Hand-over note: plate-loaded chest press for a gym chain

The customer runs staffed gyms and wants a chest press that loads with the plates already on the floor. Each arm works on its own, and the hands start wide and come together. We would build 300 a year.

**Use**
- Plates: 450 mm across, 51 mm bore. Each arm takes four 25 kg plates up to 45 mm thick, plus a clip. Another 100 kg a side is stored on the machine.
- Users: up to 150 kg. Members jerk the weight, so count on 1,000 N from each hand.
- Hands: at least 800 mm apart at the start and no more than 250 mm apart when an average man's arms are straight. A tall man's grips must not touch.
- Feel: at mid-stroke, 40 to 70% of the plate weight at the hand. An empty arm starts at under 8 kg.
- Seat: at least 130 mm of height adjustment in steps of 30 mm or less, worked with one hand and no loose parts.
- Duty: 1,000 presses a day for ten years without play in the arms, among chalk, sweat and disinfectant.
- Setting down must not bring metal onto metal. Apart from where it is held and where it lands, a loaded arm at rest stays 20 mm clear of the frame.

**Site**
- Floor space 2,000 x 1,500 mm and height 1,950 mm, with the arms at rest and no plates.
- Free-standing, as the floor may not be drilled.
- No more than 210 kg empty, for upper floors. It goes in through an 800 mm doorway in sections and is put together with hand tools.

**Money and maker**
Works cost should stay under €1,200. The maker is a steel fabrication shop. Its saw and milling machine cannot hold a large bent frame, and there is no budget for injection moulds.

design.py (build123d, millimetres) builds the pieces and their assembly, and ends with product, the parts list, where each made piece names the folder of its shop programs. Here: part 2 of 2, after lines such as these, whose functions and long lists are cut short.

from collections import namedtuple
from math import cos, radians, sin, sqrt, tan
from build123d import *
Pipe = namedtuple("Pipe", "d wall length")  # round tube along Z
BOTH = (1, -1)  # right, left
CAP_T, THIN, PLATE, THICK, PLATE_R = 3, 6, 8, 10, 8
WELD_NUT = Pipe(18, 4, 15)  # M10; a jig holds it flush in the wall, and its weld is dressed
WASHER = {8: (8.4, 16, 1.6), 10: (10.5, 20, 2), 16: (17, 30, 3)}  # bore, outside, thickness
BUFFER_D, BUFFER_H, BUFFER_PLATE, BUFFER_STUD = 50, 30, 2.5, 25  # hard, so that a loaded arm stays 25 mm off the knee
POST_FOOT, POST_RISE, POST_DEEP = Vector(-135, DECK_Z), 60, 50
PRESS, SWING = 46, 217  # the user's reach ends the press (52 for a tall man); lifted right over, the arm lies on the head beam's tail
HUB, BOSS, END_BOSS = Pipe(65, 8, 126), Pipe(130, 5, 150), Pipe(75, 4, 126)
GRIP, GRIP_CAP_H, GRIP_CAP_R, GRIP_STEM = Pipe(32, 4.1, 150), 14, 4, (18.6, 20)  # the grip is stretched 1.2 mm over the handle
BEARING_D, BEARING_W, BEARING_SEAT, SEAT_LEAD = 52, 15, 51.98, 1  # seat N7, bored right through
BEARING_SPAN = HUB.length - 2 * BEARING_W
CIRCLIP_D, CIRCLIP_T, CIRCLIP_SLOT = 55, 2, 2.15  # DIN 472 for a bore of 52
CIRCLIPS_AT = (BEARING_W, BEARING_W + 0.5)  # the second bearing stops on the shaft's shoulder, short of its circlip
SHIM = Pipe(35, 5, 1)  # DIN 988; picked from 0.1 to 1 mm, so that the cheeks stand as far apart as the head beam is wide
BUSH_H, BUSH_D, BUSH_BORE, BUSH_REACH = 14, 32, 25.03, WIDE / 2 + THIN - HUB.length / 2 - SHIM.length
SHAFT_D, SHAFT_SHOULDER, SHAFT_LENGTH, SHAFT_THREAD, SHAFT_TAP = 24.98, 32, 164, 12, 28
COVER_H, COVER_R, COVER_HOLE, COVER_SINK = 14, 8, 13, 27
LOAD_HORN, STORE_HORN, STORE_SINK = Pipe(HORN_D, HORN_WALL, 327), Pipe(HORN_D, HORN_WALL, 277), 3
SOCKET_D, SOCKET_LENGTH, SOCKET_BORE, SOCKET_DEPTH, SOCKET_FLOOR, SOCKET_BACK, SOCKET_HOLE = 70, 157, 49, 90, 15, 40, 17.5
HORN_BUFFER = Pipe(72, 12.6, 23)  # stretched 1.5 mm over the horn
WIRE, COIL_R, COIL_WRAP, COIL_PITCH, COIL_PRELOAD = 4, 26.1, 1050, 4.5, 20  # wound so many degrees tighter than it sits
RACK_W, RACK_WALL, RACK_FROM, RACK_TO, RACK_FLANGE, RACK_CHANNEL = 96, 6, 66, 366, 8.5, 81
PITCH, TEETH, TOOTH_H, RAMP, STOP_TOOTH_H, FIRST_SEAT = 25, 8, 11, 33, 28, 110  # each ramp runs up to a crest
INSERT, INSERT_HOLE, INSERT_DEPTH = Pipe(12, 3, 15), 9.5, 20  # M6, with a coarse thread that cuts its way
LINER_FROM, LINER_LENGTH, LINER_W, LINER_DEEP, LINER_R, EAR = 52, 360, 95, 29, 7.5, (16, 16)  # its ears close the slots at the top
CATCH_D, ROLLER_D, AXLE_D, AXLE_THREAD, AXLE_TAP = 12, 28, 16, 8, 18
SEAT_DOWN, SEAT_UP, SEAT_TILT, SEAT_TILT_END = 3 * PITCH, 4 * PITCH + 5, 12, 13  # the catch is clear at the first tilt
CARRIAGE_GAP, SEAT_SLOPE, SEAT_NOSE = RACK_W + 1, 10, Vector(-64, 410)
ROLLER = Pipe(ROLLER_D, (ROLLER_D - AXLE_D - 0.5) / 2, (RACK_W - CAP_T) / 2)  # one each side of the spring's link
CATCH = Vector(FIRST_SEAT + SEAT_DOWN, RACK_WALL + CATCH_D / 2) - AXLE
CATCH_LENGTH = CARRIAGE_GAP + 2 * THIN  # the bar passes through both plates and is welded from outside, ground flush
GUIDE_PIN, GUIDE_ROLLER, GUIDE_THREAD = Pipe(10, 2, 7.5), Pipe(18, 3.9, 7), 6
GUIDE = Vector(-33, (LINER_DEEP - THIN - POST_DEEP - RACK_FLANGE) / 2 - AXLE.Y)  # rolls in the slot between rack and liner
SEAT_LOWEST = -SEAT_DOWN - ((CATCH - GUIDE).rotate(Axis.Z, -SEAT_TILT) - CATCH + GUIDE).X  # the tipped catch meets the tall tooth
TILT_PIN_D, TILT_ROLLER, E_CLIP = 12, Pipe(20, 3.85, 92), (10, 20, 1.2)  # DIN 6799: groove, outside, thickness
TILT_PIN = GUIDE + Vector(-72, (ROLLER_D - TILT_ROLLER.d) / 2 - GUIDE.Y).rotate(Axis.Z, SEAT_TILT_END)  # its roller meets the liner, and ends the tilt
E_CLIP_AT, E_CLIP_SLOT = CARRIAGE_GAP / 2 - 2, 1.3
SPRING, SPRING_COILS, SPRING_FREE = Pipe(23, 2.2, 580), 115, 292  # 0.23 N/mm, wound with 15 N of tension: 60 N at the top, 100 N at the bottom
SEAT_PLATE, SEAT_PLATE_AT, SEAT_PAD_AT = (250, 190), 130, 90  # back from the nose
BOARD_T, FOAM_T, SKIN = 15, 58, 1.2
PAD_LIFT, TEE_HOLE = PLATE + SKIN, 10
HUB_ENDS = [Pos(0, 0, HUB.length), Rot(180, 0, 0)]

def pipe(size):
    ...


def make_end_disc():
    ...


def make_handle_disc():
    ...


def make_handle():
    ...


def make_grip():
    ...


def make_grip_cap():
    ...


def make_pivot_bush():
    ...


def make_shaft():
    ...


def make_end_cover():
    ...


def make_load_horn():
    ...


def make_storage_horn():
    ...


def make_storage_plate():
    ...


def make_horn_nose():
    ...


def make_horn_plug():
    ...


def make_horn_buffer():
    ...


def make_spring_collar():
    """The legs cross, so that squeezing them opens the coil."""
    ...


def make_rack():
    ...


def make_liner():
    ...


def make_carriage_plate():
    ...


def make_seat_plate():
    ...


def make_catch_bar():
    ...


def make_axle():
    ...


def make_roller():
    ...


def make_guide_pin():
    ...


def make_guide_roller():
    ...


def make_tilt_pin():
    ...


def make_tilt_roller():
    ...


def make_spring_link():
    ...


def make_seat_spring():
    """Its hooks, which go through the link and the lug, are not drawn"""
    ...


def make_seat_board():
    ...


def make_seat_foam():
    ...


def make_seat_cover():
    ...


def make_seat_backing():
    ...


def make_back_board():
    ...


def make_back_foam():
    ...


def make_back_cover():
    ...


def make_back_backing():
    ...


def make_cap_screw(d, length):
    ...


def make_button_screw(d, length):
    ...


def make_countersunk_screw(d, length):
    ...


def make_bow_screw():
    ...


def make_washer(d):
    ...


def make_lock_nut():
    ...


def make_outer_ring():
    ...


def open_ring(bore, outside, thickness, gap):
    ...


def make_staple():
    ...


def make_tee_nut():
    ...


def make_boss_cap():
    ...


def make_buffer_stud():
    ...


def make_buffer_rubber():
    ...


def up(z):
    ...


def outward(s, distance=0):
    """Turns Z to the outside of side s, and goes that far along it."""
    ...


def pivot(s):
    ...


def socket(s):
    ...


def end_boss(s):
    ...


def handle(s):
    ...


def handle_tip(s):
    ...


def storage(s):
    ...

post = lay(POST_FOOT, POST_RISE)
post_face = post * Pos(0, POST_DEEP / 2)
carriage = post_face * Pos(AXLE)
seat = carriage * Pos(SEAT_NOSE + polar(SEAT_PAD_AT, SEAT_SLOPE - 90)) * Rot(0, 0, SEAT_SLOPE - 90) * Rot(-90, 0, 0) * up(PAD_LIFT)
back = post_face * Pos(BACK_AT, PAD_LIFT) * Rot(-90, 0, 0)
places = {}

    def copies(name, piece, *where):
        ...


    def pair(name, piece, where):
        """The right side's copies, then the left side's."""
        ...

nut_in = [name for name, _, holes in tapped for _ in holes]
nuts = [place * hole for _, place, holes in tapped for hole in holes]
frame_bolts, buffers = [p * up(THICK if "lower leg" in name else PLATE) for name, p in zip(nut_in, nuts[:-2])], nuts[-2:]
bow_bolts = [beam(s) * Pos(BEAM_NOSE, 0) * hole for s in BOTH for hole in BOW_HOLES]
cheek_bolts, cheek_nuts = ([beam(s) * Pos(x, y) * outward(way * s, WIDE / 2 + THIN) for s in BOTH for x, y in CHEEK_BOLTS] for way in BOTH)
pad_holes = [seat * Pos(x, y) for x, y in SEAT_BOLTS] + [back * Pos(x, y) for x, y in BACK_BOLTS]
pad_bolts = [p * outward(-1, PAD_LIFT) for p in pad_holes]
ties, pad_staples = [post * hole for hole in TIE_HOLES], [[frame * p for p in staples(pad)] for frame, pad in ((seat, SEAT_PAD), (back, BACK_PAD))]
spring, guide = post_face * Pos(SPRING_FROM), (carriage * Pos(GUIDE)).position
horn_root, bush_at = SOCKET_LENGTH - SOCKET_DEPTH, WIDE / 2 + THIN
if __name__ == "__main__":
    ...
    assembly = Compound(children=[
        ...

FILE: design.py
        *pair("End disc", make_end_disc(), lambda s: end_boss(s) * outward(s, END_BOSS.length / 2)),  # End disc
        *pair("Handle disc", make_handle_disc(), lambda s: end_boss(s) * outward(-s, END_BOSS.length / 2)),  # Handle disc
        *pair("Handle", make_handle(), handle),  # Handle
        *pair("Grip", make_grip(), lambda s: handle_tip(s) * up(-GRIP.length)),  # Grip
        *pair("Grip cap", make_grip_cap(), handle_tip),  # Grip cap
        *copies("Circlip", open_ring(46, CIRCLIP_D, CIRCLIP_T, 7.6), *[p * end * up(-depth - CIRCLIP_T) for p in places["Hub"] for end, depth in zip(HUB_ENDS, CIRCLIPS_AT)]),  # Circlip
        *pair("Bearing outer ring", make_outer_ring(), lambda s: [pivot(s) * outward(e, BEARING_SPAN / 2) for e in BOTH]),  # Bearing outer ring
        *copies("Bearing inner ring", pipe(Pipe(33.6, 4.3, BEARING_W)), *places["Bearing outer ring"]),  # Bearing inner ring
        *copies("Shim", pipe(SHIM), *[p * up(BEARING_W) for p in places["Bearing inner ring"]]),  # Shim
        *pair("Pivot bush", make_pivot_bush(), lambda s: [pivot(s) * outward(e, bush_at) for e in BOTH]),  # Pivot bush
        *pair("Shaft", make_shaft(), pivot),  # Shaft
        *copies("End cover", make_end_cover(), *[p * up(BUSH_H) for p in places["Pivot bush"]]),  # End cover
        *copies("Cover screw", make_countersunk_screw(SHAFT_THREAD, 35), *[p * up(COVER_H - 0.05) for p in places["End cover"]]),  # Cover screw
        *copies("Buffer stud", make_buffer_stud(), *buffers),  # Buffer stud
        *copies("Buffer rubber", make_buffer_rubber(), *[p * up(BUFFER_PLATE) for p in buffers]),  # Buffer rubber
        *pair("Load horn", make_load_horn(), lambda s: socket(s) * up(horn_root)),  # Load horn
        *pair("Horn plug", make_horn_plug(), lambda s: socket(s) * up(horn_root) * outward(-1)),  # Horn plug
        *pair("Horn washer", make_washer(16), lambda s: socket(s) * up(horn_root) * outward(-1, SOCKET_FLOOR)),  # Horn washer
        *copies("Horn screw", make_cap_screw(16, 50), *[p * up(WASHER[16][2]) for p in places["Horn washer"]]),  # Horn screw
        *pair("Boss cap", make_boss_cap(), lambda s: socket(s) * outward(-1)),  # Boss cap
        *pair("Storage plate", make_storage_plate(), storage),  # Storage plate
        *pair("Storage horn", make_storage_horn(), lambda s: storage(s) * up(STORE_SINK)),  # Storage horn
        *pair("Horn nose", make_horn_nose(), lambda s: [socket(s) * up(horn_root + LOAD_HORN.length), storage(s) * up(STORE_SINK + STORE_HORN.length)]),  # Horn nose

        *pair("Horn buffer", make_horn_buffer(), lambda s: [socket(s) * up(SOCKET_LENGTH), storage(s) * up(THICK)]),  # Horn buffer
        *pair("Spring collar", make_spring_collar(), lambda s: socket(s) * up(SOCKET_LENGTH + HORN_BUFFER.length + 2 * WIRE)),  # Spring collar
        *copies("Rack", make_rack(), post_face),  # Rack
        *copies("Rack insert", pipe(INSERT), *[p * outward(-1, POST_DEEP) for p in ties]),  # Rack insert
        *copies("Liner", make_liner(), post * Pos(LINER_FROM, -POST_DEEP / 2 - THIN) * Rot(-90, 0, 0)),  # Liner
        *copies("Carriage plate", make_carriage_plate(), carriage * up(CARRIAGE_GAP / 2), carriage * up(-CARRIAGE_GAP / 2 - THIN)),  # Carriage plate
        *copies("Seat plate", make_seat_plate(), seat * Pos(SEAT_PLATE_AT - SEAT_PAD_AT, 0, -PAD_LIFT)),  # Seat plate

        *copies("Catch bar", make_catch_bar(), carriage * Pos(CATCH) * up(-CATCH_LENGTH / 2)),  # Catch bar
        *copies("Axle", make_axle(), carriage * up(-CARRIAGE_GAP / 2)),  # Axle
        *pair("Roller", make_roller(), lambda s: carriage * outward(s, RACK_W / 2 - ROLLER.length + 0.2)),  # Roller
        *copies("Spring link", make_spring_link(), carriage * up(-CAP_T / 2)),  # Spring link
        *copies("Seat spring", make_seat_spring(), spring * Rot(0, 90, 0)),  # Seat spring
        *pair("Axle screw", make_button_screw(AXLE_THREAD, 20), lambda s: carriage * outward(s, CARRIAGE_GAP / 2 + THIN)),  # Axle screw
        *pair("Guide pin", make_guide_pin(), lambda s: carriage * Pos(GUIDE) * outward(s, CARRIAGE_GAP / 2 - GUIDE_PIN.length)),  # Guide pin
        *copies("Guide roller", make_guide_roller(), *[p * up((GUIDE_PIN.length - GUIDE_ROLLER.length) / 2) for p in places["Guide pin"]]),  # Guide roller
        *copies("Guide screw", make_button_screw(GUIDE_THREAD, 12), *[p * up(GUIDE_PIN.length + THIN) for p in places["Guide pin"]]),  # Guide screw
        *copies("Tilt pin", make_tilt_pin(), carriage * Pos(TILT_PIN)),  # Tilt pin
        *copies("Tilt roller", make_tilt_roller(), carriage * Pos(TILT_PIN) * up(-TILT_ROLLER.length / 2)),  # Tilt roller
        *pair("E-clip", open_ring(*E_CLIP, 8.3), lambda s: carriage * Pos(TILT_PIN) * outward(s, E_CLIP_AT)),  # E-clip
        *copies("Seat board", make_seat_board(), seat),  # Seat board
        *copies("Seat foam", make_seat_foam(), seat),  # Seat foam
        *copies("Seat cover", make_seat_cover(), seat),  # Seat cover
        *copies("Seat backing", make_seat_backing(), seat),  # Seat backing
        *copies("Back board", make_back_board(), back),  # Back board
        *copies("Back foam", make_back_foam(), back),  # Back foam
        *copies("Back cover", make_back_cover(), back),  # Back cover
        *copies("Back backing", make_back_backing(), back),  # Back backing
        *copies("Staple", make_staple(), *pad_staples[0], *pad_staples[1]),  # Staple
        *copies("Tee nut", make_tee_nut(), *[p * up(BOARD_T) for p in pad_holes]),  # Tee nut
        *copies("Pad washer", make_washer(8), *pad_bolts),  # Pad washer
        *copies("Pad screw", make_cap_screw(8, 25), *[p * up(WASHER[8][2]) for p in pad_bolts]),  # Pad screw
        *copies("Tie screw", make_countersunk_screw(6, 70), *[p * up(THIN - 0.03) for p in ties]),  # Tie screw
        *copies("Weld nut", pipe(WELD_NUT), *[p * up(-WELD_NUT.length) for p in nuts]),  # Weld nut
        *copies("Washer", make_washer(10), *frame_bolts, *bow_bolts, *cheek_bolts, *cheek_nuts),  # Washer
        *copies("Frame screw", make_cap_screw(10, 30), *[p * up(WASHER[10][2]) for p in frame_bolts]),  # Frame screw
        *copies("Bow screw", make_bow_screw(), *[p * up(WASHER[10][2]) for p in bow_bolts]),  # Bow screw
        *copies("Cheek screw", make_cap_screw(10, 160), *[p * up(WASHER[10][2]) for p in cheek_bolts]),  # Cheek screw
        *copies("Lock nut", make_lock_nut(), *[p * up(WASHER[10][2]) for p in cheek_nuts]),  # Lock nut
    ])

    X, Y, Z = Vector(1, 0, 0), Vector(0, 1, 0), Vector(0, 0, 1)
    STEEL, SILVER, BLACK = "mild steel S235", "#c6c6c2 paint", "#1c1b1b plastic"
    BUFFER = "polyurethane stop buffer 50 x 30, 90 Shore A, stud M10 x 25"

    def toward(place, way):
        return (place * Pos(way)).position - place.position

    def put(name, numbers=None, way=Z, travel=100):
        """One step a copy; each comes from the given way in its own frame."""
        numbers = [numbers] if isinstance(numbers, int) else numbers or range(1, len(places[name]) + 1)
        return [{"put": [f"{name}-{n}"], "from": toward(places[name][n - 1], way), "travel": travel} for n in numbers]

    def group(name, steps, way, travel=150):
        return [{"group": name, "steps": steps}, {"put": ["@" + name], "from": way, "travel": travel}]

    def nuts_of(*tubes):
        return [n for n, name in enumerate(nut_in, 1) if name in tubes]

    def bolt_to(*tubes):
        return put("Washer", nuts_of(*tubes), travel=15) + put("Frame screw", nuts_of(*tubes), travel=35)

    def share(name, k):
        """The numbers of side k's copies: 1 is right, 2 is left."""
        half = len(places[name]) // 2
        return range((k - 1) * half + 1, k * half + 1)

    def every(*names, k=None):
        return [f"{name}-{n}" for name in names for n in (share(name, k) if k else range(1, len(places[name]) + 1))]

    def made(material, finish, *names):
        return {n: {"folder": n.lower().replace(" ", "_"), "material": material, "finish": finish} for n in names}

    def thread(d, pitch, z0, z1, male=False):
        return {"male": male, "d": d, "pitch": pitch, "from": [0, 0, z0], "to": [0, 0, z1]}

    def rail_steps(k, hand):
        steps = put(f"{hand} rail") + put("Rail cap", share("Rail cap", k)) + put("Weld nut", nuts_of(f"{hand} rail-1"))
        return group(f"{hand} rail", steps + put("Foot", share("Foot", k)), X * (3 - 2 * k))

    def upright_steps(k, hand):
        steps = put(f"{hand} lower leg") + put("Leg foot", k, -Z) + put("Knee plate", k) + put("Upper leg", k, X) + put("Head beam", k, Y)
        steps += put("Bow sleeve", share("Bow sleeve", k)) + put("Cheek sleeve", share("Cheek sleeve", k), travel=140)
        steps += put("Beam nose cap", k) + put("Beam tail cap", k) + put("Buffer stand", k)
        steps += put("Weld nut", nuts_of(f"{hand} lower leg-1", f"Buffer stand-{k}"))
        return group(f"{hand} upright", steps, Z) + bolt_to(f"{hand} wing-1")

    def storage_steps(k, hand):
        steps = put("Storage horn", k) + put("Storage plate", k, -Z) + put("Horn nose", 2 * k)
        return group(f"{hand} storage horn", steps, toward(places["Storage horn"][k - 1], Z)) + bolt_to(f"{hand} lower leg-1") + put("Horn buffer", 2 * k, travel=320)

    def arm_steps(k, hand):
        first, second, out = 2 * k - 1, 2 * k, toward(places["End disc"][k - 1], Z)
        grip = put("Handle", k) + put("Handle disc", k, -Z, 140) + put("End disc", k)
        steps = put("Boss", k) + put("Boss disc", (first, second)) + put("Horn socket", k, travel=170)
        steps += put("Arm tube", k, -X) + put("Hub", k, -X) + put("Striker", k) + put("Curved tube", k, X) + put("End boss", k, X)
        steps += group(f"{hand} handle", grip, -out)
        bearing = [{**put("Bearing outer ring", n)[0], "put": [f"Bearing outer ring-{n}", f"Bearing inner ring-{n}"]} for n in (first, second)]
        steps += put("Circlip", first) + put("Circlip", second) + bearing[:1] + put("Shaft", k, -Z, 180) + bearing[1:] + put("Shim", (first, second))
        for n in (first, second):
            steps += group(f"cheek {n}", put("Cheek", n) + put("Pivot bush", n), toward(places["Pivot bush"][n - 1], Z))
        steps += put("End cover", (first, second)) + put("Cover screw", (first, second))
        buffer = {**put("Buffer stud", k)[0], "put": [f"Buffer stud-{k}", f"Buffer rubber-{k}"]}
        bolts = [len(frame_bolts) + len(bow_bolts) + n for n in share("Cheek screw", k)]
        cheeks = put("Washer", bolts) + put("Cheek screw", share("Cheek screw", k), travel=170)
        cheeks += put("Washer", [n + len(cheek_bolts) for n in bolts]) + put("Lock nut", share("Lock nut", k))
        horn = put("Load horn", k) + put("Horn plug", k) + put("Horn nose", first)
        horn = group(f"{hand} load horn", horn, toward(places["Load horn"][k - 1], Z)) + put("Horn washer", k) + put("Horn screw", k) + put("Boss cap", k)
        trim = put("Horn buffer", first, travel=280) + put("Spring collar", k, travel=260) + put("Grip", k, travel=160) + put("Grip cap", k)
        return [buffer] + group(f"{hand} arm", steps, toward(places["Head beam"][k - 1], Y)) + cheeks + horn + trim

    def pad_steps(name, k, frame):
        bolts, first = share("Tee nut", k), 1 + (k - 1) * len(pad_staples[0])
        steps = put(f"{name} board") + put("Tee nut", bolts) + put(f"{name} foam") + put(f"{name} cover") + put(f"{name} backing", way=-Z)
        steps += [{"put": [f"Staple-{n}" for n, _ in enumerate(pad_staples[k - 1], first)], "from": toward(frame, -Z), "travel": 15}]
        return group(f"{name} pad", steps, toward(frame, Z)) + put("Pad washer", bolts, travel=15) + put("Pad screw", bolts, travel=30)

    def side_joins(k, hand):
        first, second, leg = 2 * k - 1, 2 * k, f"{hand} lower leg-1"
        alike = [("Upper leg", "Head beam"), ("Head beam", "Beam nose cap"), ("Head beam", "Beam tail cap"), ("Head beam", "Buffer stand"),
                 ("Knee plate", "Upper leg"), ("Hub", "Arm tube"), ("Arm tube", "Striker"), ("Arm tube", "Boss"), ("Boss", "Curved tube"), ("Curved tube", "End boss"), ("End boss", "End disc"),
                 ("End boss", "Handle disc"), ("Handle", "End disc"), ("Handle", "Handle disc"), ("Load horn", "Horn plug"), ("Storage horn", "Storage plate")]
        welds = [(f"{a}-{k}", f"{b}-{k}") for a, b in alike] + [  # MIG; the bright horns TIG, polished flush
            *[(f"{hand} rail-1", f"Rail cap-{n}") for n in (first, second)],
            *[(f"Head beam-{k}", sleeve) for sleeve in every("Bow sleeve", "Cheek sleeve", k=k)],
            *[(f"Cheek-{n}", f"Pivot bush-{n}") for n in (first, second)],
            *[(f"{a}-{k}", f"Boss disc-{n}") for a in ("Boss", "Horn socket") for n in (first, second)],
            ("Front middle-1", f"{hand} wing-1"), (f"{hand} wing-1", f"Front end plate-{k}"), ("Rear cross-1", f"Rear end plate-{k}"),
            (leg, f"Leg foot-{k}"), (leg, f"Knee plate-{k}"), ("Seat post-1", f"Back plate-{k}"), ("Seat post-1", f"Tie sleeve-{k}"),
            ("Bow-1", f"{hand} bow stub-1"), (f"{hand} bow stub-1", f"Bow plate-{k}"),
            (f"Load horn-{k}", f"Horn nose-{first}"), (f"Storage horn-{k}", f"Horn nose-{second}"),
            (f"Carriage plate-{k}", "Seat plate-1"), (f"Carriage plate-{k}", "Catch bar-1")]
        pressed = [(f"Hub-{k}", f"Bearing outer ring-{first}"), (f"Hub-{k}", f"Bearing outer ring-{second}"), (f"Horn socket-{k}", f"Boss cap-{k}"),
                   (f"Load horn-{k}", f"Horn buffer-{first}"), (f"Storage horn-{k}", f"Horn buffer-{second}"), (f"Handle-{k}", f"Grip-{k}")]
        glued = [(f"{hand} rail-1", f"Foot-{first}"), (f"{hand} rail-1", f"Foot-{second}"), (f"Handle-{k}", f"Grip cap-{k}")]
        glued += [(f"Guide screw-{k}", f"Guide pin-{k}"), (f"Axle screw-{k}", "Axle-1"), (f"Horn screw-{k}", f"Horn plug-{k}"),  # thread locker
                  *[(bolt, f"Shaft-{k}") for bolt in every("Cover screw", k=k)]]
        return [[*p, how] for how, pairs in (("weld", welds), ("press", pressed), ("glue", glued)) for p in pairs] + [[f"Spring collar-{k}", f"Load horn-{k}", "clamp"]]

    HANDS = ((1, "Right"), (2, "Left"))
    arm = ("Hub", "Circlip", "Arm tube", "Striker", "Boss", "Boss disc", "Horn socket", "Curved tube", "End boss", "End disc", "Handle disc", "Handle", "Grip", "Grip cap",
           "Bearing outer ring", "Load horn", "Horn plug", "Horn washer", "Horn screw", "Boss cap", "Spring collar")
    pieces = {
        **made("structural steel S355", SILVER, "Front middle", "Right wing", "Left wing", "Right lower leg", "Left lower leg", "Upper leg", "Head beam", "Handle", "Catch bar"),
        **made(STEEL, SILVER, "Right rail", "Left rail", "Rail cap", "Front end plate", "Rear cross", "Rear end plate",
               "Leg foot", "Knee plate", "Bow sleeve", "Cheek sleeve", "Beam nose cap", "Beam tail cap", "Buffer stand", "Cheek",
               "Seat post", "Tie sleeve", "Ledge", "Spring lug", "Rear post", "Seat foot", "Post plate", "Back plate", "Bow", "Right bow stub", "Left bow stub", "Bow plate",
               "Hub", "Arm tube", "Striker", "Boss", "Boss disc", "Horn socket",
               "Curved tube", "End boss", "End disc", "Handle disc", "Pivot bush", "Carriage plate", "Seat plate"),
        **made(STEEL, "chrome", "Load horn", "Horn plug", "Storage horn", "Storage plate", "Horn nose"),
        **made(STEEL, "zinc steel", "Axle", "Guide pin", "Tilt pin", "Spring link"),
        **made(STEEL, "#1c1b1b paint", "Liner"),
        **made("spring steel", "blackened steel", "Seat spring"),
        **made("steel C45", "blackened steel", "Shaft"),
        **made("stainless spring steel 301", "chrome", "Spring collar"),
        **made("aluminium 6061-T6", "polished aluminium", "End cover", "Grip cap"),
        **made("acetal (POM)", BLACK, "Rack", "Roller", "Guide roller", "Tilt roller"),
        **made("rubber EPDM", "black rubber", "Foot", "Grip", "Horn buffer"),
        **made("plywood", "plywood", "Seat board", "Back board"),
        **made("foam", "dark grey foam", "Seat foam", "Back foam"),
        **made("leather", "#2e2a2a leather", "Seat cover", "Back cover", "Seat backing", "Back backing"),  # PVC artificial leather on a knitted back
        **{name: {"bought": size, "finish": "zinc steel"} for name, size in {
            "Bearing outer ring": "BEARING 6205", "Bearing inner ring": "BEARING 6205", "Cover screw": "ISO10642 M12x35", "Horn washer": "ISO7089 M16",
            "Horn screw": "ISO4762 M16x50", "Axle screw": "ISO7380 M8x20", "Guide screw": "ISO7380 M6x12", "E-clip": "DIN6799 10", "Pad washer": "ISO7089 M8",
            "Pad screw": "ISO4762 M8x25", "Tie screw": "ISO10642 M6x70", "Washer": "ISO7089 M10",
            "Frame screw": "ISO4762 M10x30", "Bow screw": "ISO4017 M10x80", "Cheek screw": "ISO4762 M10x160", "Lock nut": "ISO7040 M10"}.items()},
        "Weld nut": {"bought": "round weld nut M10, 18 x 15, unplated", "material": STEEL, "finish": SILVER, "grams": 21, "threads": [thread(10, 1.5, 0, WELD_NUT.length)]},
        "Rack insert": {"bought": "slotted self-tapping threaded insert M6, 12 x 15, steel", "material": STEEL, "finish": "zinc steel", "grams": 6.4,
                        "threads": [thread(6, 1, 0, INSERT.length), thread(INSERT.d, -3.5, 0, INSERT.length, True)]},
        "Circlip": {"bought": "bore circlip DIN 472 52 x 2, groove 55 x 2.15", "material": "spring steel", "finish": "blackened spring steel", "grams": 9},
        "Shim": {"bought": "shim ring 25 x 35 x 1, steel, DIN 988", "material": "steel strip, cold rolled", "finish": "steel", "grams": 4},
        "Staple": {"bought": "staple 80/10, crown 12.8 x leg 10, upholstery", "material": "zinc steel", "finish": "zinc steel", "grams": 0.15},
        "Tee nut": {"bought": "tee nut M8 x 11, four prongs, steel", "material": "mild steel", "finish": "zinc steel", "grams": 6, "threads": [thread(8, 1.25, -9.5, 1.5)]},
        "Boss cap": {"bought": "ribbed plug for round tube 70 x 2-4", "material": "polyethylene", "finish": BLACK, "grams": 20},
        "Buffer stud": {"bought": BUFFER, "material": "zinc steel", "finish": "blackened steel", "grams": 50, "threads": [thread(10, 1.5, 0, -BUFFER_STUD, True)]},
        "Buffer rubber": {"bought": BUFFER, "material": "polyurethane rubber", "finish": "black rubber", "grams": 65}}
    pieces["Spring collar"]["flexible"] = pieces["Circlip"]["flexible"] = True
    pieces["Guide pin"]["threads"] = [thread(GUIDE_THREAD, 1, 0, GUIDE_PIN.length)]

    product = {
        "name": "Plate-loaded chest press",
        "yearly": 300,
        "pieces": pieces,
        "bodies": {
            "frame": ["Front middle-1"],
            **{f"{hand} arm": every(*arm, k=k) + [f"Horn nose-{2 * k - 1}", f"Horn buffer-{2 * k - 1}"] for k, hand in HANDS},
            **{f"{hand} guide roller": [f"Guide roller-{k}"] for k, hand in HANDS},
            # The rear and tilt rollers turn freely too, and the link swings on the axle
            "seat": every("Carriage plate", "Seat plate", "Catch bar", "Axle", "Roller", "Spring link", "Axle screw", "Guide pin", "Guide screw",
                          "Tilt pin", "Tilt roller", "E-clip", "Seat board", "Seat foam", "Seat cover", "Seat backing")
            + every("Tee nut", "Pad screw", "Pad washer", k=1) + every("Staple")[:len(pad_staples[0])]},
        "joins": [
            # The frame, bow, tie and pad screws also go in with thread locker
            *[join for k, hand in HANDS for join in side_joins(k, hand)],
            *[["Seat post-1", other, "weld"] for other in ("Ledge-1", "Spring lug-1", "Seat foot-1", "Rear post-1", "Post plate-2")], ["Rear post-1", "Post plate-1", "weld"],
            *[[f"Weld nut-{n}", name, "weld"] for n, name in enumerate(nut_in, 1)],
            *[[f"{pad} foam-1", f"{pad} board-1", "glue"] for pad in ("Seat", "Back")]],
        "joints": [
            *[{"name": f"{hand} press", "type": "hinge", "on": "frame", "moves": f"{hand} arm", "at": pivot(s).position, "axis": toward(pivot(s), -Z),
               "range": [0, SWING], "holds_by": "hand"} for s, (_, hand) in zip(BOTH, HANDS)],
            # The slide holds only at the teeth, 25 mm apart; let go between two, the seat drops to the lower one
            {"name": "seat", "type": "turn-slide", "on": "frame", "moves": "seat", "at": guide, "axis": toward(post, X), "about": -X,
             "range": {"slide": [SEAT_LOWEST, SEAT_UP], "turn": [0, SEAT_TILT_END]}, "after": {"seat.turn": SEAT_TILT}, "holds_by": ["Catch bar-1", "Rack-1"]},
            *[{"name": f"{hand} guide roller", "type": "hinge", "on": "seat", "moves": f"{hand} guide roller", "at": guide, "axis": X} for _, hand in HANDS]],
        "stops": [
            *[{"joint": f"{hand} press", "at": 0, "between": [f"Striker-{k}", f"Buffer rubber-{k}"]} for k, hand in HANDS],
            {"joint": "seat.slide", "at": SEAT_LOWEST, "between": ["Catch bar-1", "Rack-1"]},
            {"joint": "seat.slide", "at": SEAT_UP, "between": ["Guide roller-1", "Liner-1"]},
            {"joint": "seat.turn", "at": 0, "between": ["Catch bar-1", "Rack-1"]},
            {"joint": "seat.turn", "at": SEAT_TILT_END, "between": ["Tilt roller-1", "Liner-1"]}],
        "springs": [{"copy": "Seat spring-1", "from": ["seat", spring.position], "to": ["frame", (spring * Pos(SPRING.length, 0)).position]}],
        "order": [
            *rail_steps(1, "Right"),
            *group("front cross member", put("Front middle") + put("Right wing", way=X) + put("Left wing", way=X) + put("Front end plate")
                   + put("Weld nut", nuts_of("Front middle-1", "Right wing-1", "Left wing-1")), -X),
            *group("rear cross member", put("Rear cross") + put("Rear end plate") + put("Weld nut", nuts_of("Rear cross-1")), -X),
            *rail_steps(2, "Left"), *bolt_to("Right rail-1", "Left rail-1"),
            *[step for k, hand in HANDS for step in upright_steps(k, hand)],
            *group("posts", put("Seat post") + put("Tie sleeve") + put("Ledge", way=Y) + put("Spring lug", way=-Y) + put("Seat foot", way=-Z) + put("Post plate", 2) + put("Back plate") + put("Rear post", way=-X)
                   + put("Post plate", 1), Z), *bolt_to("Front middle-1", "Rear cross-1"),
            *group("bow", put("Bow") + put("Right bow stub") + put("Left bow stub") + put("Bow plate") + put("Weld nut", nuts_of("Bow-1")), Y), *bolt_to("Bow-1"),
            *put("Washer", [len(frame_bolts) + n for n in range(1, len(bow_bolts) + 1)]), *put("Bow screw"),
            *group("rack", put("Rack") + put("Rack insert", way=-Z), toward(post, Y)),
            {"group": "carriage", "steps": put("Carriage plate", 1) + put("Catch bar", way=-Z) + put("Carriage plate", 2, -Z) + put("Seat plate")
             + put("Guide pin", way=-Z, travel=20) + put("Guide screw") + put("Guide roller", way=-Z, travel=20)},
            {"put": ["@carriage"], "turn": {"at": guide, "axis": -X, "angle": SEAT_TILT}, "path": [toward(post, X) * 135, toward(post, Y) * 150]},
            *put("Liner", way=-Z), *put("Tie screw"),
            *group("rollers", put("Axle") + put("Spring link") + put("Roller"), toward(post, -Y)), *put("Axle screw"),
            *put("Tilt roller", way=-Y), *put("Tilt pin", travel=120), *put("E-clip", way=-Y), *put("Seat spring", way=-Y),
            *pad_steps("Seat", 1, seat), *pad_steps("Back", 2, back),
            *[step for k, hand in HANDS for step in storage_steps(k, hand) + arm_steps(k, hand)]],
        "show": [
            {"move": {"seat.turn": SEAT_TILT}, "seconds": 0.4}, {"move": {"seat.slide": 2 * PITCH}, "seconds": 0.7}, {"move": {"seat.turn": 0}, "seconds": 0.4},
            {"move": {"Right press": PRESS, "Left press": PRESS}, "seconds": 1.3}, {"move": {"Right press": 0, "Left press": 0}, "seconds": 1.3},
            {"move": {"Right press": PRESS}, "seconds": 1}, {"move": {"Right press": 0}, "seconds": 1}],
        # A user of 150 kg, and 100 kg of plates on each horn
        "carries": [{"on": ["Seat cover-1"], "newtons": 1500}, {"on": ["Load horn-1", "Load horn-2"], "newtons": 2000},
                    {"on": ["Storage horn-1", "Storage horn-2"], "newtons": 2000}],
        "spec": {"size": [1830, 1350, 1750], "grams": 185000,
                 "loads": [*[{"joint": f"{hand} press", "newtons": 1000} for _, hand in HANDS], {"on": "Back cover-1", "newtons": 2000, "way": toward(back, -Z)}]}}
